Hospitals, data rooms and cold stores lose far more than power when the mains fails. Their operators need an enclosed diesel standby generator that stands outdoors on a slab, starts by itself on a contact from the site's transfer switch, and carries the building until the mains returns. It arrives by lorry in working order. One technician services it, often at night and in rain.

The site's cables come up from the slab in a field 900 mm across and 250 mm long, which starts 90 mm in from one end of the unit. They end in two-hole NEMA lugs (14.3 mm holes, 44.45 mm apart). The site also gives a 120 V, 30 A supply and a two-wire start contact.

The maker builds 400 units a year. It has a general fabrication and machine shop with painting and electrical assembly, and buys from foundries, forges, moulders, winders, press shops, extruders and engine and component suppliers.

| Need | Target or limit |
|---|---|
| Site load | 270 kW at power factor 0.8, 277/480 V, three phases, 60 Hz |
| Ready for load after the start signal | 10 s |
| Running at that load without a delivery | 24 h |
| Spill containment | 110% of the stored fuel |
| Length x width x height | 4,100 x 1,550 x 3,500 mm |
| Mass without fuel | 5,500 kg |
| Outside air | up to 40 °C |
| Snow on the roof | 1.5 kPa |
| Road transport | 1 g lengthwise |
| Engine's shaking force that reaches the slab | 25% at running speed |
| Gap under the unit, to look for leaks | 100 mm |
| Service doors | open 90° or more; moving parts stay guarded to ISO 13857 |
| Live electrical equipment | IP23 |

# The design

**What 270 kW asks for**

I take the next common rating, 300 kW. At power factor 0.8 and 480 V that is 300,000 / (1.732 x 480 x 0.8) = 451 A. The alternator loses about 21 kW and the fan takes about 13 kW, so the engine must give 334 kW. A 347 kW, 14 L in-line six covers it. I buy it dressed, since nobody designs an engine for 400 sets a year.

Sixty hertz leaves two sensible speeds: 3,600 rpm with two poles, or 1,800 rpm with four. With a stroke of 152 mm the mean piston speed would be 18 m/s at the higher speed and is 9 m/s at the lower. I choose 1,800 rpm. The shaft torque is then 347,000 / 188.5 = 1,840 N m.

At the site's 270 kW the engine gives about 302 kW. At 205 g/kWh and 840 g/L it burns 74 L/h, so 24 hours need 1,770 L.

**Where the fuel goes**

A tank beside the set has 0.28 m of width left next to a 1.27 m housing. At the full 4.1 m of length it would have to be 1.5 m high, even without its containment, and it would block the doors and louvres on that side. So the tank goes underneath and takes the footprint that the set has anyway.

The inner tank is 3,027 x 1,050 x 759 mm inside, or 2,410 L gross, and I fill it to 2,271 L. It stands on four folded supports, under a common deck, inside a basin of 3,233 x 1,124 x 792 mm, or 2,880 L. Both are 3 mm steel, cut and folded, with channel ribs on their ends and on the basin's sides. The basin stops short of one end and leaves a bay, open through floor and deck over 290 x 1,000 mm, where the site's cables rise.

The set shouldn't stand on a thin deck. Four channel stanchions of 5 mm steel carry it past the tank to two bearers. About 3,900 kg on four stanchions is 9.6 kN each, or 6 N/mm² on 1,700 mm². The bearers lie on timber blocks 152 mm high, so a torch shows the basin's floor between the bearers.

**Keeping the shake off the slab**

The skid is two 8 mm channels, 216 mm deep, with cross members. It rests on four laminated rubber pads of 4 kN/mm. Then 16 kN/mm under 3,900 kg gives 10.2 Hz. At 30 Hz running speed about 13% of the force passes. A plain bolt through each pad would bridge it, so the bolts are tightened on steel spacers inside flanged rubber bushes. A flexible strap earths the tank across the gap.

**Joining engine and alternator**

A two-bearing alternator with a separate coupling needs aligning on every set. A single-bearing machine is centred by the engine's SAE 1 housing and drives through four 1.5 mm spring-steel discs in the SAE 14 flywheel. I take that one.

The cast iron adaptor has its two spigots turned in one setting. The barrel is rolled and welded, relieved, and only then bored for the stator and both spigots, which protects the 2 mm air gap. Eight M16 screws clamp the discs to the hub. With about 80 kN each, a friction of 0.15 and an 80 mm radius they hold 7.7 kN m by grip, against the engine's mean 1.84 kN m. Firing pulses and a short circuit come on top, and that peak is still to be worked out. A permanent-magnet generator feeds the regulator, so excitation doesn't depend on the output voltage.

**Getting 451 A out**

The output box stands at the cable end and reaches over the rear half of the alternator. Copper bars of 40 x 10 mm carry 1.5 A/mm² at the breaker's 600 A, and 2.3 A/mm² beside the largest hole. They lie 70 mm apart, which leaves 30 mm of air between them. The breaker box stays on the wall with the site's cables in its glands, and a screwed lid opens the lugs.

**Air in, heat out**

The radiator closes the far end, and a belt-driven pusher fan blows through it. I reckon with 439 m³/min and 205 kW, which warms the air by about 25 K. With the engine's own intake, 7.8 m³/s enters through louvres of about 2.6 m² gross, at 3 m/s. Baffles with foam seals duct the core to the grille, because hot air that turned back would raise the intake temperature.

The silencer with its blanket is 406 mm thick. Only 220 mm remains between the engine's air pipe and the roof. Instead of raising the whole roof I cut a well in it and cover that with a hood 660 mm wide. Six-inch tubes inside keep the estimated back pressure at 8 kPa.

**A housing without press tools**

At 400 sets a year, posts, fascias, doors and panels are laser-cut and folded from 2 mm sheet, then powder-coated. Raw laser-cut edges can cut a hand, so they are rounded before folding, which adds an operation. Pressed panels would need large dies for a few hundred parts each. The louvre slats are the exception: 79 to a set is 31,600 a year, enough for roll forming. Two folded bows stiffen the roof behind the hood. Under 1.5 kPa the worse one takes 0.82 N/mm over 1,140 mm, or 133 N m, which gives about 35 N/mm².

Four tall doors open the long sides. Oil and fuel filters, belts, batteries and fuel fill lie behind them. Fan and belt guards have slots 8 mm wide, and the blades run about 41 mm behind the fan guard's face, where the standard asks for 20.

**Starting in time**

A 2.5 kW heater keeps the coolant warm, and a charger floats two 12 V batteries in series. They feed a 7.5 kW starter through 70 mm² cable.

**Order of assembly**

The inner tank is welded from its open ends, closed and lowered into the basin. The alternator is finished on its own, bolted to the engine, and both go onto the skid as one. Radiator and guards follow. The output box comes down open, so that the stator's leads can be bolted from above. Then come batteries, posts, fascias, roof, silencer, hood, panels and doors. Last, the set goes onto the tank's pads, and the vent risers are screwed in through the roof.

**Check against the brief**

- Site load: met by rating, 300 kW, 277/480 V, 60 Hz.
- Ready in 10 s: to be tested.
- 24 h: met by calculation. Less the 80 L below the dip tube, 2,190 L lasts 29 h; the consumption is to be tested.
- Containment: met, about 125% of the stored fuel once the inner tank's steel is taken off.
- Size: met, 3,697 mm over the drain plugs, 1,385 mm over the timber blocks, 3,122 mm high.
- Mass: not shown yet, to be weighed. My sum of the pieces is about 4,865 kg, and some 95 kg of coolant comes on top. Together that is 4,960 kg, under the limit by less than a tenth and without engine oil, so the suppliers' masses must confirm it. Crane and slings are chosen by the specified figure, and a bare sum leaves them no reserve, so I specify the brief's 5,500 kg until the first set has been weighed.
- 40 °C: to be tested. The slotted guards leave the fan only about 0.66 m² of inlet, so air passes them at some 11 m/s. What flow is left must be read from the fan's curve before release; if it is under 439 m³/min, the guards need more open area.
- Snow and 1 g transport: to be tested. The bows are lightly stressed, but their ends and the joints of the housing aren't proven; both need a sum before the test.
- Shaking force: 13% calculated, to be tested.
- Gap underneath: met, 152 mm at the bearers.
- Site connections: cable field met, the opening spans 80 to 370 mm from the skid's end, against 90 to 340, and 1,000 mm across, against 900. Lugs met, the pads have 14.3 mm holes 44.45 mm apart. The start contact has its two terminals. The heater takes 21 A of the 30 A; the charger's input is still to be added.
- Doors: met, 160° at the least; stays hold the tall ones at about 100°. Guards: the fan's holds by calculation; those of belts, pulleys and blower are to be checked on the first set.
- IP23: to be tested. Between louvre panel and small door, a folded plain panel closes the 843 x 327 mm of each long side, on one of them right in front of the battery charger. My 2.6 m² of louvres doesn't count on these panels for air.

Some weak spots stay open. The circuit boards are uncoated and rely on their closed box; they must be ordered with a protective lacquer. Short screws in tapped holes rely on thread-locker. Even rounded, the laser-cut edges are where rust will start first under the paint, so its cover there needs a salt-spray test. Some conduits and heavy cables run up to about 0.6 m without a tie. The positive starter cable is one of them and has no fuse, so cushioned clips must hold it off edges and hot parts. The model has 19 such clips on the engine, one of them for a conduit that rises beside the starter.

The positive cable itself isn't drawn in the model that follows. Its free lengths must be worked out, and clips added where it could reach an edge or a hot part. I won't release it for production until they are in.

design.py (build123d, millimetres) builds the pieces and their assembly, and ends with product, the parts list, where each made piece names the folder of its shop programs. Part 1 of 11:

FILE: design.py
"""Enclosed 300 kW diesel standby generator on a double-wall sub-base tank."""

from collections import namedtuple
from itertools import pairwise
from math import acos, asin, atan2, ceil, copysign, cos, degrees, hypot, pi, radians, sin, sqrt, tan

from build123d import *


X, Y, Z = Vector(1, 0, 0), Vector(0, 1, 0), Vector(0, 0, 1)
NEAR, FAR = SIDES = (-1, 1)

# Sub-base tank; its origin is the middle of the basin's lower rear edge
BLOCK_L, BLOCK_W, BLOCK_H, BLOCK_R, BLOCK_Y = 245, 165, 152, 5, 610
BEARER_H, SOLE_T, ANCHOR_Y, ANCHOR_D = 51, 6, 630, 22
TANK_X, TANK_Z = 10, BLOCK_H + BEARER_H + SOLE_T
TANK_L, TANK_HALF, TANK_H, TANK_T, DECK_T = 3635, 565, 800, 3, 5
BASIN_X, BASIN_SEAM, BASIN_H = 8, 1802, TANK_H - DECK_T
BASIN_END_X, GUSSET_XS, SOLE_W, SOLE_HALF = TANK_L - 6, (BASIN_X + 10, TANK_L - 12), 140, 682
LEG_XS, LEG_W, LEG_D, LEG_T, WEB_T = (1048, 2696), 127, 111, 5, 6
RAIL_IN, RAIL_OUT, RAIL_LIP, RAIL_T, RAIL_R, GUSSET_R = 545, 686, 30, 5, 10, 105
COVER_D, COVER_BOLT_X, COVER_BOLT_ZS, COVER_PORT_Z, COVER_WASHER = 55, 26, (200, 600), 405, (13, 24, 2.5)
PLATE_W, PLATE_H, PLATE_T, PLATE_Y, PLATE_Z, PLATE_RIVET_IN = 200, 100, 1, 412, 726, 10
BULKHEAD_X = 390  # closes the basin off from the cable stub-up bay
INNER_X, INNER_L, INNER_HALF, INNER_Z, INNER_BAYS = 550, 3030, 528, 33, 5  # 2,410 L gross
RIB_W, RIB_H, RIB_XS, SIDE_RIB_L, END_RIB_L = 80, 30, (1610, 2130, 3190), 770, 1030  # the walls bear a leak test of 21 kPa
INNER_FOOT_W, INNER_FOOT_HALF, SURGE_HOLE_Y, SURGE_HOLE_D, LIMBER_D = 120, 555, 260, 400, 120
STUB_UP_XS, STUB_UP_HALF, BASIN_DRAIN_Z, DRAIN_HOLE, HOSE_TAIL_L = (70, BULKHEAD_X - 30), 500, 30, 24, 35
COUPLINGS = {"3/4": (26.7, 1.814, 35, 20), "2": (60.3, 2.209, 76, 40), "4": (114.3, 3.175, 140, 50)}  # NPT: thread, pitch, outside, length
DECK_PORTS = {
    "supply": ("3/4", 1950, 320), "return": ("3/4", 2400, 320),
    "fill": ("2", 2250, -480), "gauge": ("2", 2450, -480), "vent": ("2", 1110, 480), "leak": ("2", 480, -460),
    "tank relief": ("4", 1235, 455), "basin relief": ("4", 460, 455)}

# Skid; its origin is the middle of its lower rear edge
LENGTH, HALF = 3607, 635
PAD_L, PAD_W, PAD_T, PAD_SEAT_T, PAD_Y, PAD_BOLT_X, PAD_BOLT_Y = 250, 100, 26, 20, 620, 90, 642
SPACER_DS, BUSH_D, BUSH_HOLE, REBOUND_D, REBOUND_T, SPACER_FLANGE_T = (17, 24), 31, 32, 50, 12, 5  # no metal joins skid and tank
PAD_H = PAD_SEAT_T + PAD_T
SKID_Z = TANK_Z + TANK_H + RAIL_T + PAD_H
SKID_H, SKID_T, SKID_R, SKID_IN, SKID_TOE, SKID_END_H = 216, 8, 8, 595, 671, 178
SKID_HOLE_XS, SKID_SLOT_XS, DRAIN_X, DRAIN_Z = (115, 1946, 3530), (1047, 1184, 2925), 3090, 52
SKID_HOLE_D, SKID_SLOT_H, SKID_SLOT_W, SKID_SLOT_Z, SKID_END_LIP, TOE_HOLE_X, TOE_CLIP = 52, 104, 70, 84, 50, 140, 40
WELD_FLATS, WELD_PILOTS = {6: 11, 12: 19}, {6: (8, 0.8), 12: (14.8, 1.4)}  # DIN 929 nuts; the pilot across and high
CROSS_W, CROSS_H, CROSS_R = 150, 80, 12
SILL = SKID_Z + SKID_H

# Housing; heights count from the top of the skid
SHEET, WALL_H, CORNER_R, ROOF_R = 2, 1270, 12, 6
ROOF_BEND = ROOF_R + SHEET
EAVES = SILL + WALL_H
BAY_X, MID_X, DOORS_X, FRONT_X, END_HALF = 238, 1081, 1291, 3160, 432
BAY_W, DOORS_W, END_W = MID_X - BAY_X, FRONT_X - DOORS_X, 2 * END_HALF
JAMB, LIP, TAB, SCREW_IN, TAB_SCREW_IN, FRONT_LEG = 29, 20, 35, 14, 16, 75
POST_SCREW_XS, POST_SCREW_YS, END_SCREW_X = (65, 185, 1130, 1242, 3210, 3545), (485, 570), 25
TAB_FROM_CORNER, TAB_FROM_JAMB, KEEPER_W, KEEPER_H, KEEPER_SCREW_X = 40, 25, 100, 64, 35
FASCIA_H, FASCIA_SCREW_X, FASCIA_SCREW_ZS = 196, 33, (19, 96, 173)
ROOF_HALF, ROOF_H, ROOF_SCREW_Z, ROOF_SCREW_PITCH = 570, 242, 211, 338
ROOF_Z = EAVES + ROOF_H
BOW_XS, BOW_W, BOW_H, BOW_BRIM = (610, 1020), 50, 35, 25  # they carry the snow behind the hood
VENT_RISE, VENT_OVER_ROOF, RELIEF_OVER_ROOF = ROOF_Z - TANK_Z - TANK_H, 240, 90  # all three vents end outside
RISER_WALL, BOOT_HOLES, BOOT_BORES = 6, {"2": 76, "4": 130}, {"2": 58.5, "4": 111.5}  # schedule 40 pipe; its grommets are stretched on
HOOD_X, HOOD_L, HOOD_HALF, HOOD_H, HOOD_R, HOOD_RECESS, HOOD_SCREW_X, HOOD_SCREW_Z = 1543, 2025, 330, 334, 4, 50, 72, 58
HATCH_L, HATCH_W, HATCH_RIMS, HATCH_SCREW_X, HATCH_GASKET_T, HATCH_GAP = 270, 196, (35, 16), 117, 3, 2.5  # over the radiator cap
HOOD_BRIM, HOOD_LIP, BRIM_SCREW_PITCH, SKIRT_SCREW_PITCH, HEADER_RETURN = 30, 26, 600, 800, 52
WELL_OUT, WELL_HALF, HOOD_VENT_YS, HOOD_VENT_ZS, HOOD_VENT_H = 100, 290, (110, 290), range(80, 280, 25), 10
GRILLE_HALF, GRILLE_SCREW_Y, GRILLE_SCREW_PITCH = HALF - 25, HALF - 45, 570
GRILLE_SLOT_L, GRILLE_SLOT_H, GRILLE_WEB, GRILLE_SLOT_ZS = 262, 40, 10, range(-450, 580, 48)
DOOR_D, DOOR_GAP, HINGE_GAP, HINGE_OUT = 25, 4, 5, 2
HINGE_L, KNUCKLE_L, KNUCKLE_D, HINGE_PIN_D, LEAF_W, PIN_SCREW_Z = 80, 40, 7, 4, HINGE_OUT + 21, 30
LOW_H, SMALL_DOOR_Z = 421, 748
SMALL_DOOR_H = WALL_H - DOOR_GAP - SMALL_DOOR_Z
BAR_Z, BAR_H, BAR_PITCH, LOW_BARS, TALL_BARS = 38, 40, 76.5, 5, 16
SLOT_L, SLOT_EDGE, BLADE_L, BLADE_T, MEETING_X = 812, 28, 796, 1.2, 1014
LATCH_D, LATCH_HOLE, LATCH_RIVET_R, LATCH_IN, TALL_LATCH_X, TALL_LATCH_ZS = 126, 101, 57, 88, 946, (134, 1180)
SMALL_HINGE_ZS = (SMALL_DOOR_Z + 90, SMALL_DOOR_Z + SMALL_DOOR_H - 90)
TALL_HINGE_ZS = tuple(BAR_Z + BAR_H / 2 + BAR_PITCH * n for n in (1, 8, 14))
HOLDER_X, HOLDER_Z, HOLDER_H = 3225, 1112, 22
STAY_X, STAY_Y, STAY_Z, STAY_L, STAY_D, STAY_RISE, STAY_LEG, STAY_ANGLE = 330, 20, 55, 400, 8, 5.5, 18, 100  # holds a tall door so far open
STAY_HOLE_D = STAY_D + 2
SEAL_W, SEAL_T, CAM_Y, CAM_T, KEEPER_T = 16, 6, JAMB + SHEET, 8, 3
CAM_W, CAM_L, CAM_RAMP, CAM_RAMP_ANGLE = 34, 82, 3, 22

# Engine; its origin and the alternator's lie on the shaft, in the face of the flywheel housing
SET_X, AXIS_H = 1600, 340
AXIS_Z = SILL + AXIS_H
BORE, STROKE, ROD_L, CROWN, CYLINDER_PITCH = 140, 152, 305, 102, 190
CYLINDER_XS = tuple(285 + CYLINDER_PITCH * n for n in range(6))
FIRING = (30, 510, 270, 630, 150, 390)  # crank degrees until each cylinder fires: 1-5-3-6-2-4
MAIN_D, CRANKPIN_D, WRIST_D, CRANK_BAY = 114, 80, 50, 140
CAP_HALF, END_CAP_W, PAN_RAIL, ELBOW_OUT, ELBOW_TAIL = 95, 55, 212, 35, 30
CASE_X, CASE_FRONT, CASE_HALF, UPPER_HALF, SKIRT_Z, HEAD_Z, HEAD_H, HEAD_HALF = 160, 1360, 200, 135, -100, 484, 130, 125
GASKET_T, LINER_FOOT, LINER_D, LINER_FLANGE_D, LINER_FLANGE_H = 2, 200, 160, 170, 10
BLOCK_TOP = HEAD_Z - GASKET_T
BELL_WALL, LIP_SEAL_W, LIP_GRIP, REAR_SEAL_D, FRONT_SEAL_D = 25, 12, 0.5, 140, 110
GEAR_FRONT, GEAR_HALF, NOSE_D, NOSE_XS, TAIL_XS = 1420, 215, 90, (1450, 1520), (90, 110)
TAIL_PILOT_D, FLYWHEEL_CIRCLE, PROBE_D, PROBE_L, OIL_SENDER_Z = 50, 84, 16, 25, 100
STUB_KEYS = {90: (25, 5), 45: (14, 3.5), 25: (8, 3)}  # shaft: width of its key, and how far that stands out
GEAR_MODULE, GEAR_PLATE_T, GEAR_XS, CRANK_TEETH, CAM_NOSE_D, PUMP_SHAFT_D, IDLER_PIN_D, RUNNING = 4, 8, (1370, 1406), 30, 45, 25, 40, 0.1
GEAR_TRAIN = {  # teeth, the gear that drives it, and the angle at which it lies from that
    "cam idler": (22, "crank", 60), "camshaft": (60, "cam idler", 60), "fuel pump": (30, "camshaft", 60),
    "pump idler": (51, "crank", 169), "water pump": (24, "pump idler", 169), "oil pump": (50, "crank", 270)}
LOBE_BASE, LOBE_NOSE, LOBE_THROW, LOBE_W, CAM_JOURNAL_D, ROLLER_R = 25, 17, 16, 20, 72, 14
LOBE_LIFT = LOBE_THROW + LOBE_NOSE - LOBE_BASE
LOBE_PEAKS = {"inlet": (450, 1), "injector": (30, 0), "exhaust": (270, -1)}  # crank degrees after firing; steps toward the head's middle
PUSH_ROD_LEAN, PUSH_ROD_REACH, ROCKER_TAIL, ROCKER_W, ROCKER_SHAFT_D, BALL_R, TOE_R = 6, 486, 35, 31.2, 28, 6, 10
VALVE_OFFSET, VALVE_D, THROAT_D, STEM_D, SPRING_DS, SPRING_L, STEM_TIP, CROSSHEAD_TOP = 32, 44, 36, 11, (26, 36), 48, 188, 218  # heights from the deck
PORT_Z, EXHAUST_PORT_X, EXHAUST_PORT_D, INLET_PORT_W, INLET_PORT_H, WATER_PORT_Z, WATER_PORT_D, FUEL_RAIL_Z = 65, 137, 44, 90, 40, 25, 20, 105
ROCKER_HOUSING_H, ROCKER_COVER_H, OIL_NECK_D = 125, 38, 40
MANIFOLD_Y, WATER_RAIL_Y, WATER_RAIL_D, THERMOSTAT_X, THERMOSTAT_SEAT_Z, THERMOSTAT_D, THERMOSTAT_LIFT = -215, -168, 50, 1335, 670, 70, 10
THERMOSTAT_SPRING_DS, THERMOSTAT_SPRING_L, WAX_CUP_D = (22, 28), 28, 18  # the spring is 45 long when free
BASKET_Z = -THERMOSTAT_SPRING_L - 2
GALLERY_D, GALLERY_X, GALLERY_Y, GALLERY_Z, JACKET_D = 36, 1330, -102, 300, 194
OIL_GALLERY_Y, OIL_GALLERY_Z, OIL_PUMP_XS, OIL_ROTOR_XS, OIL_ROTOR_TEETH, OIL_PORT_D, OIL_OUTLET_Z = -108, 228, (1308, 1354), (1316, 1346), 14, 20, -80
COOLER_AT, COOLER_L, COOLER_WATER, COOLER_OIL_X = Vector(640, -215, 340), 500, ((30, 20), (470, -28)), 80  # water ports: x, z
HEATER_AT, HEATER_L = Vector(600, -260, -20), 320
FILTER_REACH, FILTER_HEAD, FILTER_PORT_Z, FUEL_FILTER_XS, FUEL_FILTER_Z, OIL_FILTER_X, OIL_FILTER_Z = 135, 45, 16, (720, 850), 400, 480, 350
FILTER_Y, FUEL_LINE_Z = UPPER_HALF + FILTER_REACH, FUEL_FILTER_Z + FILTER_PORT_Z
OIL_INLET_X, WATER_PUMP_X, SUCTION_X, DIPSTICK_X, SUMP_DRAIN_X, SUMP_DRAIN_Z, PICK_UP_X = 330, 1220, 1235, 1100, 1150, -400, 900
DYNAMO_XS, STARTER_L, STARTER_CIRCLE, SOLENOID_R, SOLENOID_ANGLE, PILOT_SWITCH_R, FAN_CIRCLE, FUEL_PUMP_L = (1290, 1485), 330, 120, 75, 55, 120, 82, 370
MOUNT_XS, MOUNT_Y, MOUNT_T = (-600, 80, 1400), 290, 16
SAE_PILOT, SAE_CIRCLE = 511.2, 530.2  # SAE 1 housing
DISC_D, DISC_CIRCLE, DISC_FLOOR, DISC_PLAY, DISC_T, DISCS = 466.7, 438.15, 25.4, 0.1, 1.5, 4  # SAE 14 flywheel
RING_MODULE, RING_TEETH, PINION_TEETH, PINION_TRAVEL = 4, 125, 12, 24
STARTER_Y = RING_MODULE * (RING_TEETH + PINION_TEETH) / 2
FAN_X, FAN_Z, FAN_R, SPINDLE_END = 1660, 400, 450, 1605
CRANK_PULLEY, FAN_PULLEY, CHARGE_PULLEY, CHARGE_Y, CHARGE_Z = 200, 250, 80, 330, 60
FAN_BELT_X, CHARGE_BELT_X, BELT_T = (1524, 1560), (1497, 1513), 4
TENSIONER_Y, TENSIONER_Z, TENSIONER_H, TENSIONER_ARM, TENSIONER_ANGLE, IDLER_D = -100, 272, 66, 85, 262, 74  # on the fan belt's slack side
EAR_Z, EAR_T, EAR_SWING, CHARGE_BRACKET_T = 100, 20, 5, 6  # the charging alternator swings on its lower ear to tighten its belt
NECK_D, HOSE_WALL, HOSE_GRIP, TOP_HOSE_Y, THERMOSTAT_Z, LOW_HOSE_Y, PUMP_INLET_Z = 64, 6, 0.4, -185, 720, -340, -40
BEAD_D, BEAD_STEPS = 66.6, (9, 7, 4)  # SAE J1231 hose bead: its foot, and the two ends of its crest, from the neck's tip
CLEANER_X, CLEANER_Y, CLEANER_Z, CLEANER_D, CLEANER_H, CLEANER_BOLT_Y = -340, -425, 174, 290, 610, 55
ELEMENT_ZS, ELEMENT_RS, ELEMENT_CAP, PLEATS = (72, 402), (78, 112), 8, 40
AIR_HOSE_L, AIR_PIPE_GRIP = 100, 40  # a metal pipe passes the manifold; only its two sleeves are silicone

# Exhaust
SILENCER_X, SILENCER_Z, SILENCER_L, SILENCER_D, PIPE_D, PIPE_OFFSET = 1800, 2900, 1500, 356, 127, 85
BAFFLE_XS, RISER_X, RISER_LEAN = (350, 680), 2640, 30
RISER = Vector(0, -sin(radians(RISER_LEAN)), -cos(radians(RISER_LEAN)))
STUB_REACH, BELLOWS_L, ELBOW_REACH, FLANGE_D, FLANGE_CIRCLE, FLANGE_T = 300, 256, 140, 215, 180, 12
BELLOWS_SPAN, FLANGE_GRIP = BELLOWS_L + 2 * GASKET_T, FLANGE_T + GASKET_T
TURBO_AT = Vector(0, 0, SILENCER_Z - AXIS_Z) + RISER * (STUB_REACH + BELLOWS_SPAN + ELBOW_REACH)
COMPRESSOR_X, TURBINE_X, BEAM_OUT, BEAM_T, FOOT_T = 620, 820, 35, 8, 5
TURBO_MIDDLE = (COMPRESSOR_X + TURBINE_X) / 2
BAFFLE_T, PIPE_T, INLET_L, TRANSFER_L, TAIL_L, TAIL_MITRE = 3, 2, 140, 520, 1302, 30
TUBE_D, BAFFLE_PORT_D, BAFFLE_PORT_Y, BLANKET_T = 152.4, 90, 115, 25  # 6 in tubes keep the back pressure at 8 kPa
PIPE_BORE, TUBE_BORE = PIPE_D - 2 * PIPE_T, TUBE_D - 2 * PIPE_T
TRANSFER_X, TAIL_X = BAFFLE_XS[0] - 150, BAFFLE_XS[1] - 180
BEAM_W, BEAM_H, BEAM_R, BEAM_BOLT_YS, FOOT_HALF, FOOT_H, FOOT_BOLT_Y, FOOT_SLOT_L = 60, 55, 12, (HALF - 48, HALF - 22), 95, 120, 70, 16
BEAM_Z = EAVES + FASCIA_H - SHEET
HEAT_GUARD_XS, HEAT_GUARD_Y, HEAT_GUARD_ZS, HEAT_BRACKET_XS, HEAT_BRACKET_T = (230, 1290), -500, (380, 800), (300, 1215), 6
HEAT_FLANGE, HEAT_SCREW_X, HEAT_SCREW_IN, HEAT_BOLT_ZS, HEAT_SLOT_PITCH, HEAT_SLOT_Z = 46, -29, 60, (405, 437), 30, 95

# Alternator
BARREL_REAR, BARREL_FRONT, BARREL_R, BARREL_T, RING_R, RING_T, RING_CIRCLE, FLANGE_W = -1000, -200, 310, 12, 340, 20, 650, 16
BARREL_BORE, RECESS_R, RECESS_D, SPIGOT_IN, SPIGOT_L, SPIGOT_PLAY, STATOR_LEAD_IN = 300, 301, 8, 288, 5, 0.05, 6
ADAPTOR_R, ADAPTOR_IN, ADAPTOR_MOUTH, OUTLET_XS, OUTLET_HALF = 312, 298, 245, (-170, -30), 170
SCREEN_T, SCREEN_XS, SCREEN_ARC, SLIT_XS, SLIT_ARC, SLIT_PITCH, SLITS = 1.5, (-171, -20), 86, ((-163, -101), (-95, -33)), 1.4, 1.9, 35  # slits of 7.6
BLOWER_EYE_R, BLOWER_GAP, BAFFLE_CONE_RS, BAFFLE_SKIRT_XS, BAFFLE_SCREW_X, BAFFLE_PLAY, BAFFLE_BEND = 195, 5, (262, 280), (-208, -250), -236, 0.3, 4
SADDLE_T, EYE_T, CLEANER_BRACKET_T, CLAMP_RING_T, DRAFT = 12, 16, 8, 8, 2
SADDLE_X, SADDLE_HALF, SADDLE_TOP, EYE_X, CLAMP_RING_DS, HUB_HOLE = 55, 250, -195, -430, (110, 205), 17
INLET_DS, INLET_SLOT_RS, INLET_CIRCLE, PMG_COVER_CIRCLE, SCREEN_SCREW_ANGLE = (340, 590), range(186, 280, 11), 480, 244, 40
CORE_X, CORE_L, STATOR_BORE, AIR_GAP, LAMINATION = -780, 450, 380, 2, 0.5
STATOR_SLOTS, EXCITER_SLOTS, PMG_SLOTS = (48, 12, 193, 227), (24, 9, 86, 107), (12, 10, 58, 72)  # count, width, inner and outer radius
STATOR_ENDS, EXCITER_ENDS, PMG_ENDS = (198, 240, 98), (84, 108, 21), (57, 74, 14)  # end windings: inner and outer radius, overhang
SLOT_WEDGE_W, SLOT_WEDGE_T, LINER_T, LINER_OUT, POLE_WRAP = 11.9, 3, 0.5, 8, 1
POLE_W, SHOE_W, POLE_ROOT, SHOE_Z, COIL_BUILD, COIL_WEDGE_L = 130, 220, 81, 140, 36, 60
DAMPER_D, DAMPER_R, DAMPER_PITCH, DAMPER_PLATE_T, DAMPER_OUT = 10, 176, 12, 3, 5
HUB_X, HUB_SEAT, HUB_CIRCLE, PILOT_D, BLOWER_X, BLOWER_SEAT, CORE_SEAT = -75, 95, 160, 60, -170, 105, 115
HUB_D, HUB_FLANGE_D, HUB_FLANGE_X, HUB_FILLET, LEAD_IN = 136, 200, -5, 3, 1
BLOWER_R, BLOWER_HUB_R, VANE_W, BLOWER_BACK_T = 270, 76, 62, 8
RECTIFIER_SEAT, EXCITER_SEAT, PMG_SEAT, RELIEF_W, RELIEF_D = 60, 90, 50, 3, 0.4
HUB_FACE, SHRINK = DISC_FLOOR - DISCS * DISC_T, 0.08
EXCITER_X, EXCITER_L, EXCITER_R, EXCITER_POLES, EXCITER_CIRCLE = -975, 50, 110, 8, 320
RECTIFIER_D, RECTIFIER_T, RECTIFIER_SCREW_R, DIODE_PLATE_T, DIODE_STUD_L, VARISTOR_LUG_T = 200, 16, 40, 12, 11, 1
STATOR_DOWEL, DOWEL_ROOM = (20, 26), 2  # diameter and length
DIODE_R, DIODE_PLATE_RS, DIODE_SCREW_ANGLES, EXCITER_YOKE_DS, PMG_CORE_DS, MAGNET_DS = 76, (56, 96), (20, 160), (296, 344), (112, 184), (90, 110)
BEARING_X, BEARING_BORE, BEARING_D, BEARING_W, BEARING_FLOAT = -1065, 70, 150, 35, 2  # 6314; it floats for the crank's end play
CIRCLIPS = {BEARING_BORE: (BEARING_X, 67, 2.5, 6.6)}  # DIN 471: place, groove, thickness, width
CIRCLIP_PLAY = 0.15
O_RING_CORD, O_GROOVE_D, O_GROOVE_W = 3, 2.5, 4
PMG_X, PMG_L, PMG_CIRCLE, PMG_HUB_D, PMG_WEB_D, PMG_WEB_T, PMG_SPIGOT_L, PMG_HUB_SCREW_R = -1130, 30, 166, 89.9, 100, 18, 10, 16.5
PMG_END_GAP, SHAFT_HOLE_L, SHAFT_THREAD_L = 1, 17, 14  # the shaft ends short of the hub's web, so that the screws clamp
LEAD_BORE, LEAD_BORE_END, LEAD_MOUTH_D, LEAD_MOUTH_X = 20, -920, 20, -890  # the rectifier's five leads run inside the shaft, under the bearing
LEAD_BEND_X, LEAD_MOUTH_L = LEAD_MOUTH_X - CORE_SEAT / 2, CORE_SEAT / sqrt(2)  # their way out slants at 45 degrees
PMG_COVER_R, PMG_COVER_L, PMG_COVER_RIM, PMG_COVER_BENDS, PMG_LEAD_X, FIELD_LEAD_Z, LEAD_HOLE = 108, 200, 134, (3, 8), PMG_X - 8, 200, 12
KEY_W, KEY_H, KEY_L, KEY_DEPTH, KEY_PLAY = 25, 14, 70, 9, 0.4  # DIN 6885
KEYS = ((-28, HUB_SEAT), (-122, BLOWER_SEAT), (CORE_X + 40, CORE_SEAT), (-965, EXCITER_SEAT))  # the hot core meets its key as it starts on its seat
SHAFT_STEPS = (  # where each diameter begins, from the engine's end, and whether it is ground
    (DISC_FLOOR + 8, PILOT_D - 0.05, False), (HUB_FACE - 1, HUB_SEAT + SHRINK, True), (HUB_X, BLOWER_SEAT + SHRINK, True), (BLOWER_X, 125, False),
    (CORE_X + CORE_L, CORE_SEAT + SHRINK, True), (CORE_X, 105, False),
    (EXCITER_X + EXCITER_L, EXCITER_SEAT + SHRINK, True), (-1005, 82, False), (BEARING_X + BEARING_W, BEARING_BORE + 0.02, True),
    (BEARING_X - 8, 60, False), (PMG_X + PMG_L, PMG_SEAT + 0.04, True), (PMG_X + PMG_END_GAP, 0, False))
LEADS_X, LEADS_Y, DIODE_ANGLES = -925, -100, (45, 90, 135)
LEADS_W, LEADS_R, BARREL_WINDOW_L, FLOOR_WINDOW_L = 136, 15, 100, 88

# Radiator; its origin is the middle of the core
RADIATOR_X, MATRIX_HALF, MATRIX_D, HEADER_H, BRASS_T = 3450, 550, 140, 110, 3
HEADER_HALF, GUTTER_H, HOSE_NECK_L = 66, 12, 52
RADIATOR_CROSS_W, UPRIGHT_FOOT_T, UPRIGHT_FOOT_HALF, UPRIGHT_FOOT_YS = 210, 12, 130, (-15, 44)
TANK_END_FOOT, TANK_END_T, NECK_L, NECK_T, SOLDER_GAP = 24, 3, 45, 2, 0.2
SHROUD_D, GUARD_D, GUARD_HALF, FILLER_Y, UPRIGHT_T = 110, 90, 500, 460, 6
SHROUD_X = -MATRIX_D / 2 - SHROUD_D
NECK_Z = MATRIX_HALF + HEADER_H / 2
UPRIGHT_HALF, UPRIGHT_SCREW_X, AIR_BAFFLE_Z, AIR_BAFFLE_H = 122, 92, MATRIX_HALF + 2, 60
UPRIGHT_SCREW_PITCH, MATRIX_BOLT_X, MATRIX_BOLT_PITCH, UPRIGHT_BOLT_X, UPRIGHT_BOLT_Y, AIR_BAFFLE_SCREW_ZS = 400, 40, 450, 70, 24, (22, 46)
GUARD_SCREW_OUT, GUARD_SCREW_Z, PAN_BOLT_SPOTS = 17, 300, ((170, -110), (150, 270))
GUARD_SLOT_W, GUARD_SLOT_L, GUARD_RIB, GUARD_LAND, GUARD_EDGE = 8, 72, 3, 8, 12  # ISO 13857: 20 behind a slot of 8; the blades are 41 behind
AIR_SEAL_L, AIR_SEAL_W, AIR_SEAL_T, AIR_SEAL_GAP, BAFFLE_LIP = 1056, 16, 15, 10, 32
BAFFLE_FACE = LENGTH - SHEET - AIR_SEAL_GAP - RADIATOR_X
NIPPLE_D, NIPPLE_T, NIPPLE_L, NIPPLE_Z, COCK_D, COCK_L = 10, 1, 35, 20, 20, 80
BOTTLE_X, BOTTLE_Z, BOTTLE_W, BOTTLE_D, BOTTLE_H, BOTTLE_BRACKET_T = -440, 365, 300, 115, 330, 3
BOTTLE_SCREW_Z, BRACKET_BOLT_Y, COCK_Y, COCK_Z, AIR_SEAL_OUT = 110, 26, 150, 32, 20
BELT_GUARD_YS, BELT_GUARD_ZS, BELT_GUARD_D = (-200, 425), (-FAN_Z - 170, 160), 135
BELT_TAB, BELT_TAB_Z, BELT_BAR_D, BELT_SCREW_YS = 32, 265, 40, (30, 470)

# Electrics
BOX_X, BOX_L, BOX_HALF, BOX_H, BOX_RIM, FLOOR_Z = 200, 850, 375, 1200, 30, 1977
RIM_SCREW_IN, BOX_BOLT_XS, FLOOR_SCREW_PITCH, FLOOR_SCREW_DROP, END_SCREW_ZS, LID_SCREW_PITCH = 16, (335, 390), 385, 70, (40, 250, 460), 260
CHARGER_X, CHARGER_Z, CHARGER_W, CHARGER_H, CHARGER_D = 688, 1790, 305, 230, 105
BREAKER_X, BREAKER_Z, BREAKER_W, BREAKER_H, BREAKER_D, POLE_PITCH, TERMINAL_OUT = 675, 2250, 210, 276, 103, 70, 45
BREAKER_BOX_W, BREAKER_BOX_H, BREAKER_BOX_X, BREAKER_BOX_Z, TOGGLE_Y, LOAD_GLAND_XS = 420, 860, 755, 2030, -80, (670, 770)  # 320 to 380 under the pads
PEDESTAL_W, PEDESTAL_L, PEDESTAL_H, PEDESTAL_BRIM = 140, 220, 50, 25
TERMINAL_LID_W, TERMINAL_LID_H, TERMINAL_LID_Z, LID_LAP = 410, 530, 1885, 25
BRACE_ZS, BRACE_W, BRACE_H, BRACE_T, BOX_STAY_HALF, BOX_STAY_Z, BOX_STAY_T = (1920, 1380), 40, 25, 3, 130, 2005, 6
BUS_W, BUS_T, INSULATOR_H, INSULATOR_YS, LUG_Y, LINK_Y, NEUTRAL_X = 40, 10, 50, (80, 230), 20, -280, 835
NEMA_HOLE, NEMA_STEPS = 14.3, (16, 16 + 44.45)  # NEMA two-hole pad: holes from the bar's end
BUS_Z, BUS_R, BUS_HOLE, LUG_HOLE = FLOOR_Z + INSULATOR_H, 12, 11, 13.5
PALM_W, PALM_T, LUG_REACH, LUG_H, LUG_DS, LUG_GRIP = 36, 5, 33, 60, (19, 24), 35  # crimp lugs for 185 mm2, angled 90 degrees
CONICAL = {10: (10.5, 23, 2.5), 12: (13, 29, 3)}  # DIN 6796 washers, pressed flat: bore, outside, thickness
RISE_Y, RISE_H, TERMINAL_Y, LOAD_OUT, LOAD_DROP = 310, BREAKER_Z + BREAKER_H / 2 - BUS_Z, BOX_HALF + PEDESTAL_H + TERMINAL_OUT, 40, 130
NEUTRAL_YS, NEUTRAL_DROP, NEUTRAL_LUG_YS = (LUG_Y - 120, TERMINAL_Y - LOAD_OUT), 105, tuple(LUG_Y - 50 * n for n in range(3))
CONTROL_Z, CONTROL_W, CONTROL_H, CASE_D = 2280, 520, 360, 110
PANEL_GAP, PANEL_LOCK_X, PANEL_HINGE_L, PANEL_LEAF_W, BOND_STUD_H = 0.3, 212, 300, 36, 16
BREAKER_BOX_D = CASE_D + PEDESTAL_H
PANEL_SPOTS, REMOTE_X, REMOTE_Z, FUSE_X = ((-70, 50), (170, 70), (170, -70)), 140, -110, BOX_X + 220  # display, stop button, selector; terminals
SHORE_X, SHORE_Z, SITE_EARTH_X, EARTH_STUD_X, EARTH_STUD_YS = BOX_X + 130, SILL + 260, NEUTRAL_X + 70, -30, (-500, -MOUNT_Y, 200)
TANK_BOND_X, TANK_BOND_Y, RING_PALM_T = 560, -522, 1  # the stud for the tank's earth strap
UNIT_HOLES = {"charger": (125, 90), "breaker": (35, 95), "display": (90, 65), "shore box": (45, 45),  # from the middle, across and up
              "breaker box": (BREAKER_BOX_W / 2 + 15, 330), "terminal lid": (192, 170)}
CONTROL_BOARD, REGULATOR_BOARD = (-110, 220, 160), (140, 150, 90)  # place across the box, width, height
BOARD_T, BOARD_HOLE_IN, STANDOFF_H = 1.6, 6, 10
CONTROL_PLUGS = {  # the middle of each plug-in terminal on its board
    "battery": (-88, -69), "starter": (-66, -69), "fuel": (-42, -69), "trip": (-16, -69),
    "speed": (15, -69), "oil": (30, -69), "coolant": (45, -69), "leak": (60, -69), "remote": (75, -69),
    "current 1": (99, -52), "current 2": (99, -36), "current 3": (99, -20), "voltage": (99, 36),
    "selector": (55, 69), "regulator": (20, 69), "display": (-24, 69), "stop": (-99, -26)}
REGULATOR_PLUGS = {"PMG": (-45, -34), "command": (14, -34), "field": (48, -34)}
CT_Y, CT_D, CT_TOP, CT_STUD_X, CT_STUD_H, CT_EYE_Z, CT_EYE_H = sum(INSULATOR_YS) / 2, 40, 48, 15, 5, 38, 4  # current transformers
SENSING_HOLE_Z, GROMMET_HOLE, GROMMET_BORE, GROMMET_WALL, GROMMET_LIP, GROMMET_BARB = -130, 22, 14, 4, 3, 1.2
DIN_L, DIN_H, FUSE_W, TERMINAL_W, END_STOP_W = 110, 7.5, 17.5, 8, 9.5  # DIN rail 35 x 7.5
GLANDS = {20: (24, 0), 32: (36, 0), 40: (46, 27), 63: (68, 0)}  # thread: across flats, bore; those for the site's cables come sealed
DUCT_XS, DUCT_Y, DUCT_W, DUCT_H, DUCT_T, PILLAR_Y, PILLAR_H = (200, 3040), 321, 46, 30, 1.5, 331, 35
BATTERY_L, BATTERY_W, BATTERY_H, TRAY_X, TRAY_Y, TRAY_T, TRAY_BOLT_X = 353, 175, 190, 1740, 487, 3, 380  # in the far doors' opening
TRAY_BEARER_W, TRAY_BEARER_H, TRAY_BEARER_L = 90, 60, 200
STRAP_W, STRAP_GAP, BATTERY_PAD_L, BATTERY_PAD_T = 40, 4, 690, 5
MASTER_X, MASTER_H, MASTER_STUD_Y, MASTER_STUD_H = 468, 55, 57, 45  # battery master switch
FUSES_X, FUSES_STUD_H, FUSES_STUDS = 550, 34, [(a * 14, b * 37) for a in SIDES for b in SIDES]  # the fuses of control and charger
CORD_D, CORD_Y, CLIP_Y, CLIP_XS = 10, -410, -427, (35, -35)  # the heater's cord, and the screws of its rail
CORD_RAIL_XS, CORD_RAIL_Y, CORD_RAIL_W, CORD_RAIL_T = (1015, 1795), -417, 46, 4
POST_X, POST_Y, POST_Z, POST_H, POST_DS = 146, 57, BATTERY_H - 20, 17, {-1: 17.9, 1: 19.5}  # battery posts - and +, taper 1 in 9

# Wiring
TIE_SLOT_L, TIE_SLOT_W, TIE_BRIDGE, TIE_PITCH = 8, 3, 8, 145  # for cable ties 4.8 wide; in thick plate they grow with the plate
TIE_BAR_W, TIE_BAR_H, TIE_BAR_END, TIE_BAR_XS = 30, 19, 14, (-126, -42, 42, 126)  # the ties stand TIE_BAR_H off the sheet
CONDUITS = {7: 10, 10: 14, 13: 18, 17: 23, 20: 27}  # corrugated conduit: bore, outside
LOOM_CLIP_W, LOOM_CLIP_T, LOOM_POST_D = 14, 2, 14
DT_SOCKET_W, DT_SOCKET_H, DT_SOCKET_D, SOCKET_WALL, DT_PIN_D, DT_PIN_L, DT_PITCH = 11.4, 16.4, 14, 2, 1.6, 12, 4.5  # Deutsch DT04-2P receptacle
HEADER_L, HEADER_W, HEADER_D, HEADER_Y, HEADER_MOUTH = 22, 15.4, 8, 24, 10.2  # headers of plug-in terminals 5.08: the display's well; the mouth over a board
STOP_TABS, SELECTOR_TABS, SWITCH_L, TAB_L = (-5, 5), (-7, 0, 7), 42, 8  # tabs 6.3 x 0.8
HARNESS_GLAND_X, EXCITER_HOLE_X, EXCITER_HOLE_Y, NEUTRAL_HOLE_Y = -120, 60, -14, -335
SMALL_GLAND_D, SMALL_GLAND_L, CORD_END_IN, CHARGER_CORD_D, BOND_D = 24, 20, 25, 7, 5  # the glands that come on charger, heater and shore box
TRIP_BLOCK_W, TRIP_BLOCK_Y, TRIP_BLOCK_H, TRIP_PITCH, FERRULE_L = 14, -12, 24, 8, 10  # the shunt trip's terminals, on the breaker's side
LEAD_D, LEAD_PITCH, LEAD_BEND, LEAD_ARCH_Z, LEAD_ARCH_STEP, LEAD_RIB_W = 20, 22, 56, 2160, 30, 19  # stator leads
SENSING_X, CURRENTS_Y, TAPS_Y, CHARGER_RUN_X, LEAK_RUN_DROP = 245, 190, 118, 500, 54  # where the runs lie on the output box's floor and the skid
EARTH_RUN_Z, HEATER_CORD_Z, CHARGER_CORD_Z = 1420, 1375, 1410  # and on its walls
LOOM_X, LOOM_Y, CLAMP_BARREL_Y, CLAMP_BARREL_ZS, LINK_CLAMP_TURN = BOX_X + 80, DUCT_Y - 7, 20, (20, 40), 30

# Screws: across flats or head diameter, head height
HEX = {5: (8, 3.5), 6: (10, 4), 8: (13, 5.3), 10: (16, 6.4), 12: (18, 7.5), 16: (24, 10), 20: (30, 12.5)}
CAP = {4: (7, 3), 5: (8.5, 4), 6: (10, 5), 8: (13, 6), 10: (16, 8), 12: (18, 10)}  # head, socket
NUT_H = {6: 5, 10: 8.4, 12: 10.8, 16: 14.8, 20: 18}
HOLE = {3: 3.4, 4: 4.5, 5: 5.5, 6: 6.6, 10: 11, 12: 13.5, 16: 18, 20: 22}  # ISO 273, medium
TAPPING_D, TAPPING_PITCH, TAPPING_L = 6.3, 1.8, 16  # ST6.3: a whole thread lies in a sheet of 2
CLEAR, TAP_CLEAR, PILOT, RAIL_PILOT = 9, 7.5, 5.1, 3.8  # holes for M8, for the tapping screws, and for the DIN rails' ST4.8
RIVET_HOLE = 4.3  # for rivets of 4, with room for the coat


# ---------------------------------------------------------------- sketches and features

def facing(point, way):
    """A place whose z axis points along way."""
    return Plane(origin=point, z_dir=way).location


def polar(x, radius, angle):
    """A point at radius from the x axis, turned from +y toward +z."""
    return Vector(x, radius * cos(radians(angle)), radius * sin(radians(angle)))


def bolt_circle(x, circle, count, way):
    """Places round the x axis, astride the centre lines."""
    return [facing(polar(x, circle / 2, 360 * (n + 0.5) / count), way) for n in range(count)]


def within(seats, places):
    """Each place, in each of the seats."""
    return [seat * place for seat in seats for place in places]


def outline(*corners):
    """A closed sketch through (u, v) or (u, v, corner radius)."""
    points, runs = [Vector(*c[:2]) for c in corners], []
    for n, (corner, point) in enumerate(zip(corners, points)):
        back, on = (points[n - 1] - point).normalized(), (points[(n + 1) % len(points)] - point).normalized()
        if len(corner) == 2:
            runs.append([point])
            continue
        half, r = radians(back.get_angle(on)) / 2, corner[2]
        runs.append([point + back * (r / tan(half)), point + (back + on).normalized() * (r / sin(half) - r), point + on * (r / tan(half))])
    edges = []
    for run, following in zip(runs, runs[1:] + runs[:1]):
        edges += [Edge.make_three_point_arc(*run)] if len(run) == 3 else []
        edges.append(Edge.make_line(run[-1], following[0]))
    return Face(Wire(edges))


def oblong(u0, u1, v0, v1, *radius):
    return outline((u0, v0, *radius), (u1, v0, *radius), (u1, v1, *radius), (u0, v1, *radius))


def symmetric(*flank):
    """A closed sketch from its corners on one side of u = 0."""
    return outline(*flank, *[(-u, *rest) for u, *rest in flank[::-1]])


def sector(r0, r1, a0, a1):
    """A sketch between two radii and two angles."""
    inner, outer = ([Vector(r, 0).rotate(Axis.Z, a) for a in (a0, (a0 + a1) / 2, a1)] for r in (r0, r1))
    return Face(Wire([Edge.make_three_point_arc(*outer), Edge.make_line(outer[2], inner[2]),
                      Edge.make_three_point_arc(*inner[::-1]), Edge.make_line(inner[0], outer[0])]))


def arc_slots(radii, spokes, land):
    """Guard slots between spokes of the given half width."""
    return [sector(r, r + GUARD_SLOT_W, a + degrees(asin(land / r)), b - degrees(asin(land / r))) for r in radii for a, b in pairwise(spokes)]


def guard_slots(u0, u1, v0, v1, solid=()):
    """Short slots along u that fill a face up to its edge strip; the sheet stays whole round each (u, v, radius) of solid."""
    across, pitch = u1 - u0 - 2 * GUARD_EDGE + GUARD_LAND, GUARD_SLOT_W + GUARD_RIB
    columns, rows = ceil(across / (GUARD_SLOT_L + GUARD_LAND)), int((v1 - v0 - 2 * GUARD_EDGE + GUARD_RIB) / pitch)
    half_l, half_w = (across / columns - GUARD_LAND) / 2, GUARD_SLOT_W / 2
    middles = [((u0 + u1 + (2 * i + 1 - columns) * across / columns) / 2, (v0 + v1 + (2 * k + 1 - rows) * pitch) / 2) for i in range(columns) for k in range(rows)]
    return [oblong(u - half_l, u + half_l, v - half_w, v + half_w) for u, v in middles
            if all(hypot(max(abs(a - u) - half_l, 0), max(abs(b - v) - half_w, 0)) > r for a, b, r in solid)]


def lands(screws, seat):
    """What a slotted face across x keeps whole round its screws."""
    return [(screw.position.Y, screw.position.Z, GUARD_LAND) for screw in within([seat.inverse()], screws)]


def folded(points, t, radii=None):
    """The section of a folded sheet. The points run along one face, with the metal on their left; radii are inside."""
    points = [Vector(*p) for p in points]
    radii = radii if isinstance(radii, list) else [radii or t] * (len(points) - 2)
    lefts = [Z.cross((b - a).normalized()) for a, b in pairwise(points)]
    face, back = [(points[0],)], [(points[0] + lefts[0] * t,)]
    for point, (a, b), r in zip(points[1:], pairwise(lefts), radii):
        outside = a.cross(b).Z > 0
        face.append((point, r + t if outside else r))
        back.append((point + (a + b) * (t / (1 + a.dot(b))), r if outside else r + t))
    ends = [(points[-1],), (points[-1] + lefts[-1] * t,)]
    return outline(*[(p.X, p.Y, *r) for p, *r in face + ends + back[::-1]])


def toothed(module, teeth, turn=0.0):
    """The outline of a bought gear, turned on by so many teeth; its 20 degree involutes are arcs"""
    pitch = module * teeth / 2
    base, root, tip = pitch * cos(radians(20)), pitch - 1.25 * module, pitch + module

    def unwound(r):
        angle = acos(min(1, base / r))
        return degrees(tan(angle) - angle)

    half = degrees((pi * module / 4 - 0.1) / pitch) + unwound(pitch)
    flanks = [[Vector(r, 0).rotate(Axis.Z, 360 * (n + turn) / teeth + s * (half - unwound(r))) for r in (root, pitch, tip)][::-s]
              for n in range(teeth) for s in SIDES]
    return Face(Wire([edge for flank, following in zip(flanks, flanks[1:] + flanks[:1])
                      for edge in (Edge.make_three_point_arc(*flank), Edge.make_line(flank[-1], following[0]))]))


def around(sketch, count, start=0.0):
    return [Rot(0, 0, start + 360 * n / count) * sketch for n in range(count)]

def drafted(sketch, corner, start, end, count, first=0.0):
    """Ribs round the x axis, with round corners and a pattern's draft: they narrow from start to end."""
    rib = extrude(sketch, amount=abs(end - start), taper=DRAFT, mode=Mode.PRIVATE).solid()
    rib = rib.fillet(corner, rib.edges().group_by(Axis.Z, tol_digits=0)[1])
    rib += Pos(rib.center().X, 0, -0.5) * Box(rib.bounding_box().size.X + 7, 20, 1, mode=Mode.PRIVATE)
    rib = rib.fillet(3, rib.faces().filter_by(Plane.XY).sort_by(Axis.Z)[1].inner_wires()[0].edges())
    root = Plane(origin=X * start, x_dir=Y, z_dir=X * (end - start)).location
    add([Rot(first + 360 * n / count, 0, 0) * root * rib for n in range(count)])


def along(axis, sketch, start, end, mode=Mode.ADD):
    """Extrudes sketches from start to end. Their u, v are y, z along X; x, z along Y; x, y along Z."""
    plane = Plane.YZ if axis is X else Plane.XZ if axis is Y else Plane.XY
    faces = [Pos(axis * min(start, end)) * (plane * face) for face in (sketch if isinstance(sketch, list) else [sketch])]
    extrude(faces, amount=abs(end - start), dir=axis, mode=mode)


def turned(*corners, axis=X, at=(0, 0, 0), mode=Mode.ADD):
    """Revolves a profile of (place along the axis, radius)."""
    plane = Plane(origin=at, x_dir=axis, z_dir=X if axis is not X else Z)
    revolve(plane * outline(*corners), Axis(at, axis), mode=mode)


def block(x0, x1, y0, y1, z0, z1, mode=Mode.ADD):
    along(Z, oblong(x0, x1, y0, y1), z0, z1, mode)


def boss(start, way, d, length, mode=Mode.ADD):
    """Cylinders from one point or a list of points."""
    with Locations([facing(p, way) for p in (start if isinstance(start, list) else [start])]):
        Cylinder(d / 2, length, align=(Align.CENTER, Align.CENTER, Align.MIN), mode=mode)


def bore(start, way, d, length):
    boss(start, way, d, length, Mode.SUBTRACT)


def drill(screws, d, depth, seat=Location()):
    """Holes under the heads of screws, for a piece that stands at seat."""
    with Locations([seat.inverse() * screw for screw in screws]):
        Cylinder(d / 2, depth, align=(Align.CENTER, Align.CENTER, Align.MAX), mode=Mode.SUBTRACT)


def hexagon(flats):
    corners = [Vector(flats / sqrt(3), 0).rotate(Axis.Z, 60 * n) for n in range(6)]
    return outline(*[(p.X, p.Y) for p in corners])


def bolt_heads(points, way, d):
    """The heads of the engine's own bolts; their shanks are left out"""
    extrude([facing(point, way) * hexagon(HEX[d][0]) for point in points], amount=HEX[d][1], dir=way)


def pipe_elbow(at, out, on, d):
    """A fitting that stands out of a port and turns a pipe of diameter d along the casting."""
    corner = Vector(at) + out * ELBOW_OUT
    boss(at, out, d + 8, ELBOW_OUT + d / 2 + 5)
    boss(corner, on, d + 4, ELBOW_TAIL)
    bore(at, out, d - 5, ELBOW_OUT + d / 2)
    bore(corner, on, d - 7, ELBOW_TAIL)


def hose_bead(tip):
    """The outside of a coolant neck's last stretch."""
    return [(tip - step, d / 2) for step, d in zip((*BEAD_STEPS, 0), (NECK_D, BEAD_D, BEAD_D, NECK_D))]


def channel(u0, u1, depth, t, r=None):
    """A U section with its back on v = 0."""
    return folded([(u0, depth), (u0, 0), (u1, 0), (u1, depth)], t, r)


def pan(x0, x1, z0, z1, depth, t=SHEET):
    """A sheet in the plane y = 0 with its four edges folded toward +y."""
    along(Z, channel(x0, x1, depth, t), z0 + 2 * t, z1 - 2 * t)
    along(X, folded([(depth, z1), (0, z1), (0, z0), (depth, z0)], t), x0 + 2 * t, x1 - 2 * t)


def tube(points, d, wall, radius):
    """A tube swept through points, with bends of one radius."""
    with BuildLine(mode=Mode.PRIVATE) as path:
        FilletPolyline(*points, radius=radius)
    mouth = Plane(origin=points[0], z_dir=Vector(points[1]) - Vector(points[0]))
    sweep(mouth * Face(Wire.make_circle(d / 2), [Wire.make_circle(d / 2 - wall)]), path.wire())


# ---------------------------------------------------------------- where the pieces and their screws stand

TANK, SKID, SET = Pos(TANK_X, 0, TANK_Z), Pos(0, 0, SKID_Z), Pos(SET_X, 0, AXIS_Z)
RADIATOR, SILENCER = Pos(RADIATOR_X, 0, AXIS_Z + FAN_Z), Pos(SILENCER_X, 0, SILENCER_Z)
ROOF, HOOD = Pos(LENGTH / 2, 0, ROOF_Z), Pos(HOOD_X, 0, ROOF_Z)
ABOUT = {NEAR: Rot(0, 0, 0), FAR: Rot(0, 0, 180)}
UP_DOWN = [Rot(0, 0, 0), Rot(180, 0, 0)]

LEGS = [TANK * Pos(x, s * TANK_HALF, 0) * ABOUT[-s] for x in LEG_XS for s in SIDES]
GUSSETS = [TANK * Pos(x, s * TANK_HALF, TANK_H) * ABOUT[-s] for x in GUSSET_XS for s in SIDES]
PORTS = {name: TANK * Pos(x, y, TANK_H) for name, (_, x, y) in DECK_PORTS.items()}
VENT_BOOTS = {size: [PORTS[name] * Pos(0, 0, VENT_RISE) for name in names] for size, names in (("2", ["vent"]), ("4", ["tank relief", "basin relief"]))}
SIDE_RIBS = [TANK * Pos(x, s * (TANK_HALF - TANK_T), BASIN_H / 2) * Rot(90 * s, 0, 0) for x in RIB_XS for s in SIDES]
END_RIBS = [TANK * Pos(x, 0, (BASIN_H + INNER_Z) / 2) * Rot(0, 90 * way, 0)
            for x, way in ((BULKHEAD_X + TANK_T, 1), (BASIN_END_X - TANK_T, -1), (INNER_X + TANK_T, 1), (INNER_X + INNER_L, -1))]
PLUG_PORTS = [TANK * facing((BASIN_END_X, 0, BASIN_DRAIN_Z), X), TANK * facing((0, 0, COVER_PORT_Z), -X),
              *[SKID * facing((DRAIN_X, s * (SKID_IN + SKID_T), DRAIN_Z), Y * s) for s in SIDES]]  # basin, cable bay, oil; coolant
COVER_WASHERS = [TANK * facing((COVER_BOLT_X, s * TANK_HALF, z), Y * s) for s in SIDES for z in COVER_BOLT_ZS]
COVER_BOLTS = within(COVER_WASHERS, [Pos(0, 0, COVER_WASHER[2])])
PLATE = TANK * Pos(0, PLATE_Y, PLATE_Z)
PLATE_RIVETS = [PLATE * facing((-PLATE_T, a * (PLATE_W / 2 - PLATE_RIVET_IN), b * (PLATE_H / 2 - PLATE_RIVET_IN)), -X) for a in SIDES for b in SIDES]
PADS = [Pos(TANK_X + x, s * PAD_Y, SKID_Z - PAD_H) * ABOUT[-s] for x in LEG_XS for s in SIDES]
PAD_BOLTS = within(PADS, [Pos(s * PAD_BOLT_X, PAD_BOLT_Y - PAD_Y, PAD_H + SKID_T) for s in SIDES])
PAD_GRIP = SKID_T + PAD_H + RAIL_T
REBOUND_MOUNTS = within(PAD_BOLTS, [Pos(0, 0, -PAD_GRIP - REBOUND_T)])
MOUNT_BOLTS = [Pos(SET_X + x, s * MOUNT_Y, SILL + MOUNT_T) for x in MOUNT_XS for s in SIDES]
CROSS_MEMBERS = [Pos(x, 0, SILL) for x in (BOX_X + CROSS_W / 2, *(SET_X + x for x in MOUNT_XS), RADIATOR_X)]
SKID_ENDS = [Pos(0, 0, SILL), Pos(LENGTH, 0, SILL) * ABOUT[FAR]]

# Each opening in the walls, from its lower left corner: x across, y inward, z up
BAYS = {"near": (Pos(BAY_X, -HALF, SILL), BAY_W), "far": (Pos(MID_X, HALF, SILL) * ABOUT[FAR], BAY_W),
        "control": (Pos(0, END_HALF, SILL) * Rot(0, 0, -90), END_W)}
DOORWAYS = {"near": Pos(DOORS_X, -HALF, SILL), "far": Pos(FRONT_X, HALF, SILL) * ABOUT[FAR]}
SMALL_LATCH = Pos(LATCH_IN, 0, SMALL_DOOR_Z + SMALL_DOOR_H / 2) * Rot(0, -90, 0)
TALL_LATCHES = [Pos(TALL_LATCH_X, 0, z) * Rot(0, turn, 0) for z, turn in zip(TALL_LATCH_ZS, (180, 0))]
LATCH_RIVETS = [Rot(0, 45 + 90 * n, 0) * facing((LATCH_RIVET_R, -2, 0), -Y) for n in range(4)]
CAM_SCREW = facing((0, CAM_Y + CAM_T, 0), Y)
PIN_SCREWS = [facing((-HINGE_GAP / 2 - SHEET, HINGE_OUT + SCREW_IN, s * PIN_SCREW_Z), -X) for s in SIDES]
LEFT_HINGES = [Pos(HINGE_GAP / 2, -HINGE_OUT, z) for z in TALL_HINGE_ZS]


def right_hinges(width, heights):
    return [Pos(width - HINGE_GAP / 2, -HINGE_OUT, z) * Rot(0, 180, 0) for z in heights]


def blade_row(middle, count):
    return [Pos(middle, SHEET, BAR_Z + BAR_PITCH * n) for n in range(count)]


DOORS = {}  # name: its hinges, latches and louvre blades
for name, seat in DOORWAYS.items():
    DOORS[f"{name} latch door"] = [within([seat], p) for p in (LEFT_HINGES, TALL_LATCHES, blade_row(SLOT_EDGE + SLOT_L / 2, TALL_BARS))]
for name, seat in DOORWAYS.items():
    DOORS[f"{name} lap door"] = [within([seat], p) for p in (right_hinges(DOORS_W, TALL_HINGE_ZS), [], blade_row(DOORS_W - SLOT_EDGE - SLOT_L / 2, TALL_BARS))]
for name, (seat, width) in BAYS.items():
    DOORS[f"{name} small door"] = [within([seat], p) for p in (right_hinges(width, SMALL_HINGE_ZS), [SMALL_LATCH], [])]
HINGES, LATCHES, DOOR_BLADES = ([place for door in DOORS.values() for place in door[k]] for k in range(3))
PANEL_BLADES = [place for seat, width in BAYS.values() for place in within([seat], blade_row(width / 2, LOW_BARS))]
JAMB_SCREWS = within(HINGES, PIN_SCREWS)
SEALS = [seat * Pos(x, JAMB, 0) for seat, width in [*BAYS.values(), *((d, DOORS_W) for d in DOORWAYS.values())]
         for x in (LIP - 1 - SEAL_W / 2, width - LIP + 1 + SEAL_W / 2)]
KEEPERS = [seat * Pos(TALL_LATCH_X, 0, z) * Rot(0, turn, 0) for z, turn in ((0, 0), (WALL_H, 180)) for seat in DOORWAYS.values()]
KEEPER_SCREWS = [Pos(s * KEEPER_SCREW_X, TAB_SCREW_IN, KEEPER_T) for s in SIDES]
HOLDERS = [facing((HOLDER_X, s * HALF, SILL + HOLDER_Z), Y * s) for s in SIDES]
HOLDER_SCREWS = within(HOLDERS, [facing((0, 0, -SHEET), -Z)])
STAY_SEATS = [(seat * Pos(x, 0, 0), way) for x, way in ((0, 1), (DOORS_W, -1)) for seat in DOORWAYS.values()]  # each tall door's jamb, and the way along the door
STAY_LEDGES = [jamb * Pos(way * (STAY_X + STAY_L / 2), 0, STAY_Z) for jamb, way in STAY_SEATS]
STAYS = [jamb * Pos(way * STAY_X, STAY_Y, STAY_Z) * ABOUT[-way] for jamb, way in STAY_SEATS]
OPEN_PIVOT = Vector(STAY_X, STAY_Y).rotate(Axis(LEFT_HINGES[0].position, Z), -STAY_ANGLE)
STAY_HOLE_X = round(OPEN_PIVOT.X + sqrt(STAY_L ** 2 - STAY_Z ** 2 - (TAB_SCREW_IN - OPEN_PIVOT.Y) ** 2))
STAY_HOLES = [jamb * Pos(way * STAY_HOLE_X, TAB_SCREW_IN, 0) for jamb, way in STAY_SEATS]


def edge_screws(width, heights):
    return [facing((x, SCREW_IN, z), X * way) for x, way in ((SHEET, 1), (width - SHEET, -1)) for z in heights]


LOUVRE_SCREW_ZS = tuple(BAR_Z + BAR_H / 2 + BAR_PITCH * n for n in (0, LOW_BARS - 1))
PLAIN_SCREW_ZS = (LOW_H + 50, SMALL_DOOR_Z - DOOR_GAP - 50)
PANEL_SCREWS = [seat * screw for seat, width in BAYS.values() for screw in edge_screws(width, LOUVRE_SCREW_ZS + PLAIN_SCREW_ZS)]
POST_SPOTS = [(x, s * (HALF - TAB_SCREW_IN)) for s in SIDES for x in POST_SCREW_XS] + [(END_SCREW_X, s * y) for s in SIDES for y in POST_SCREW_YS]
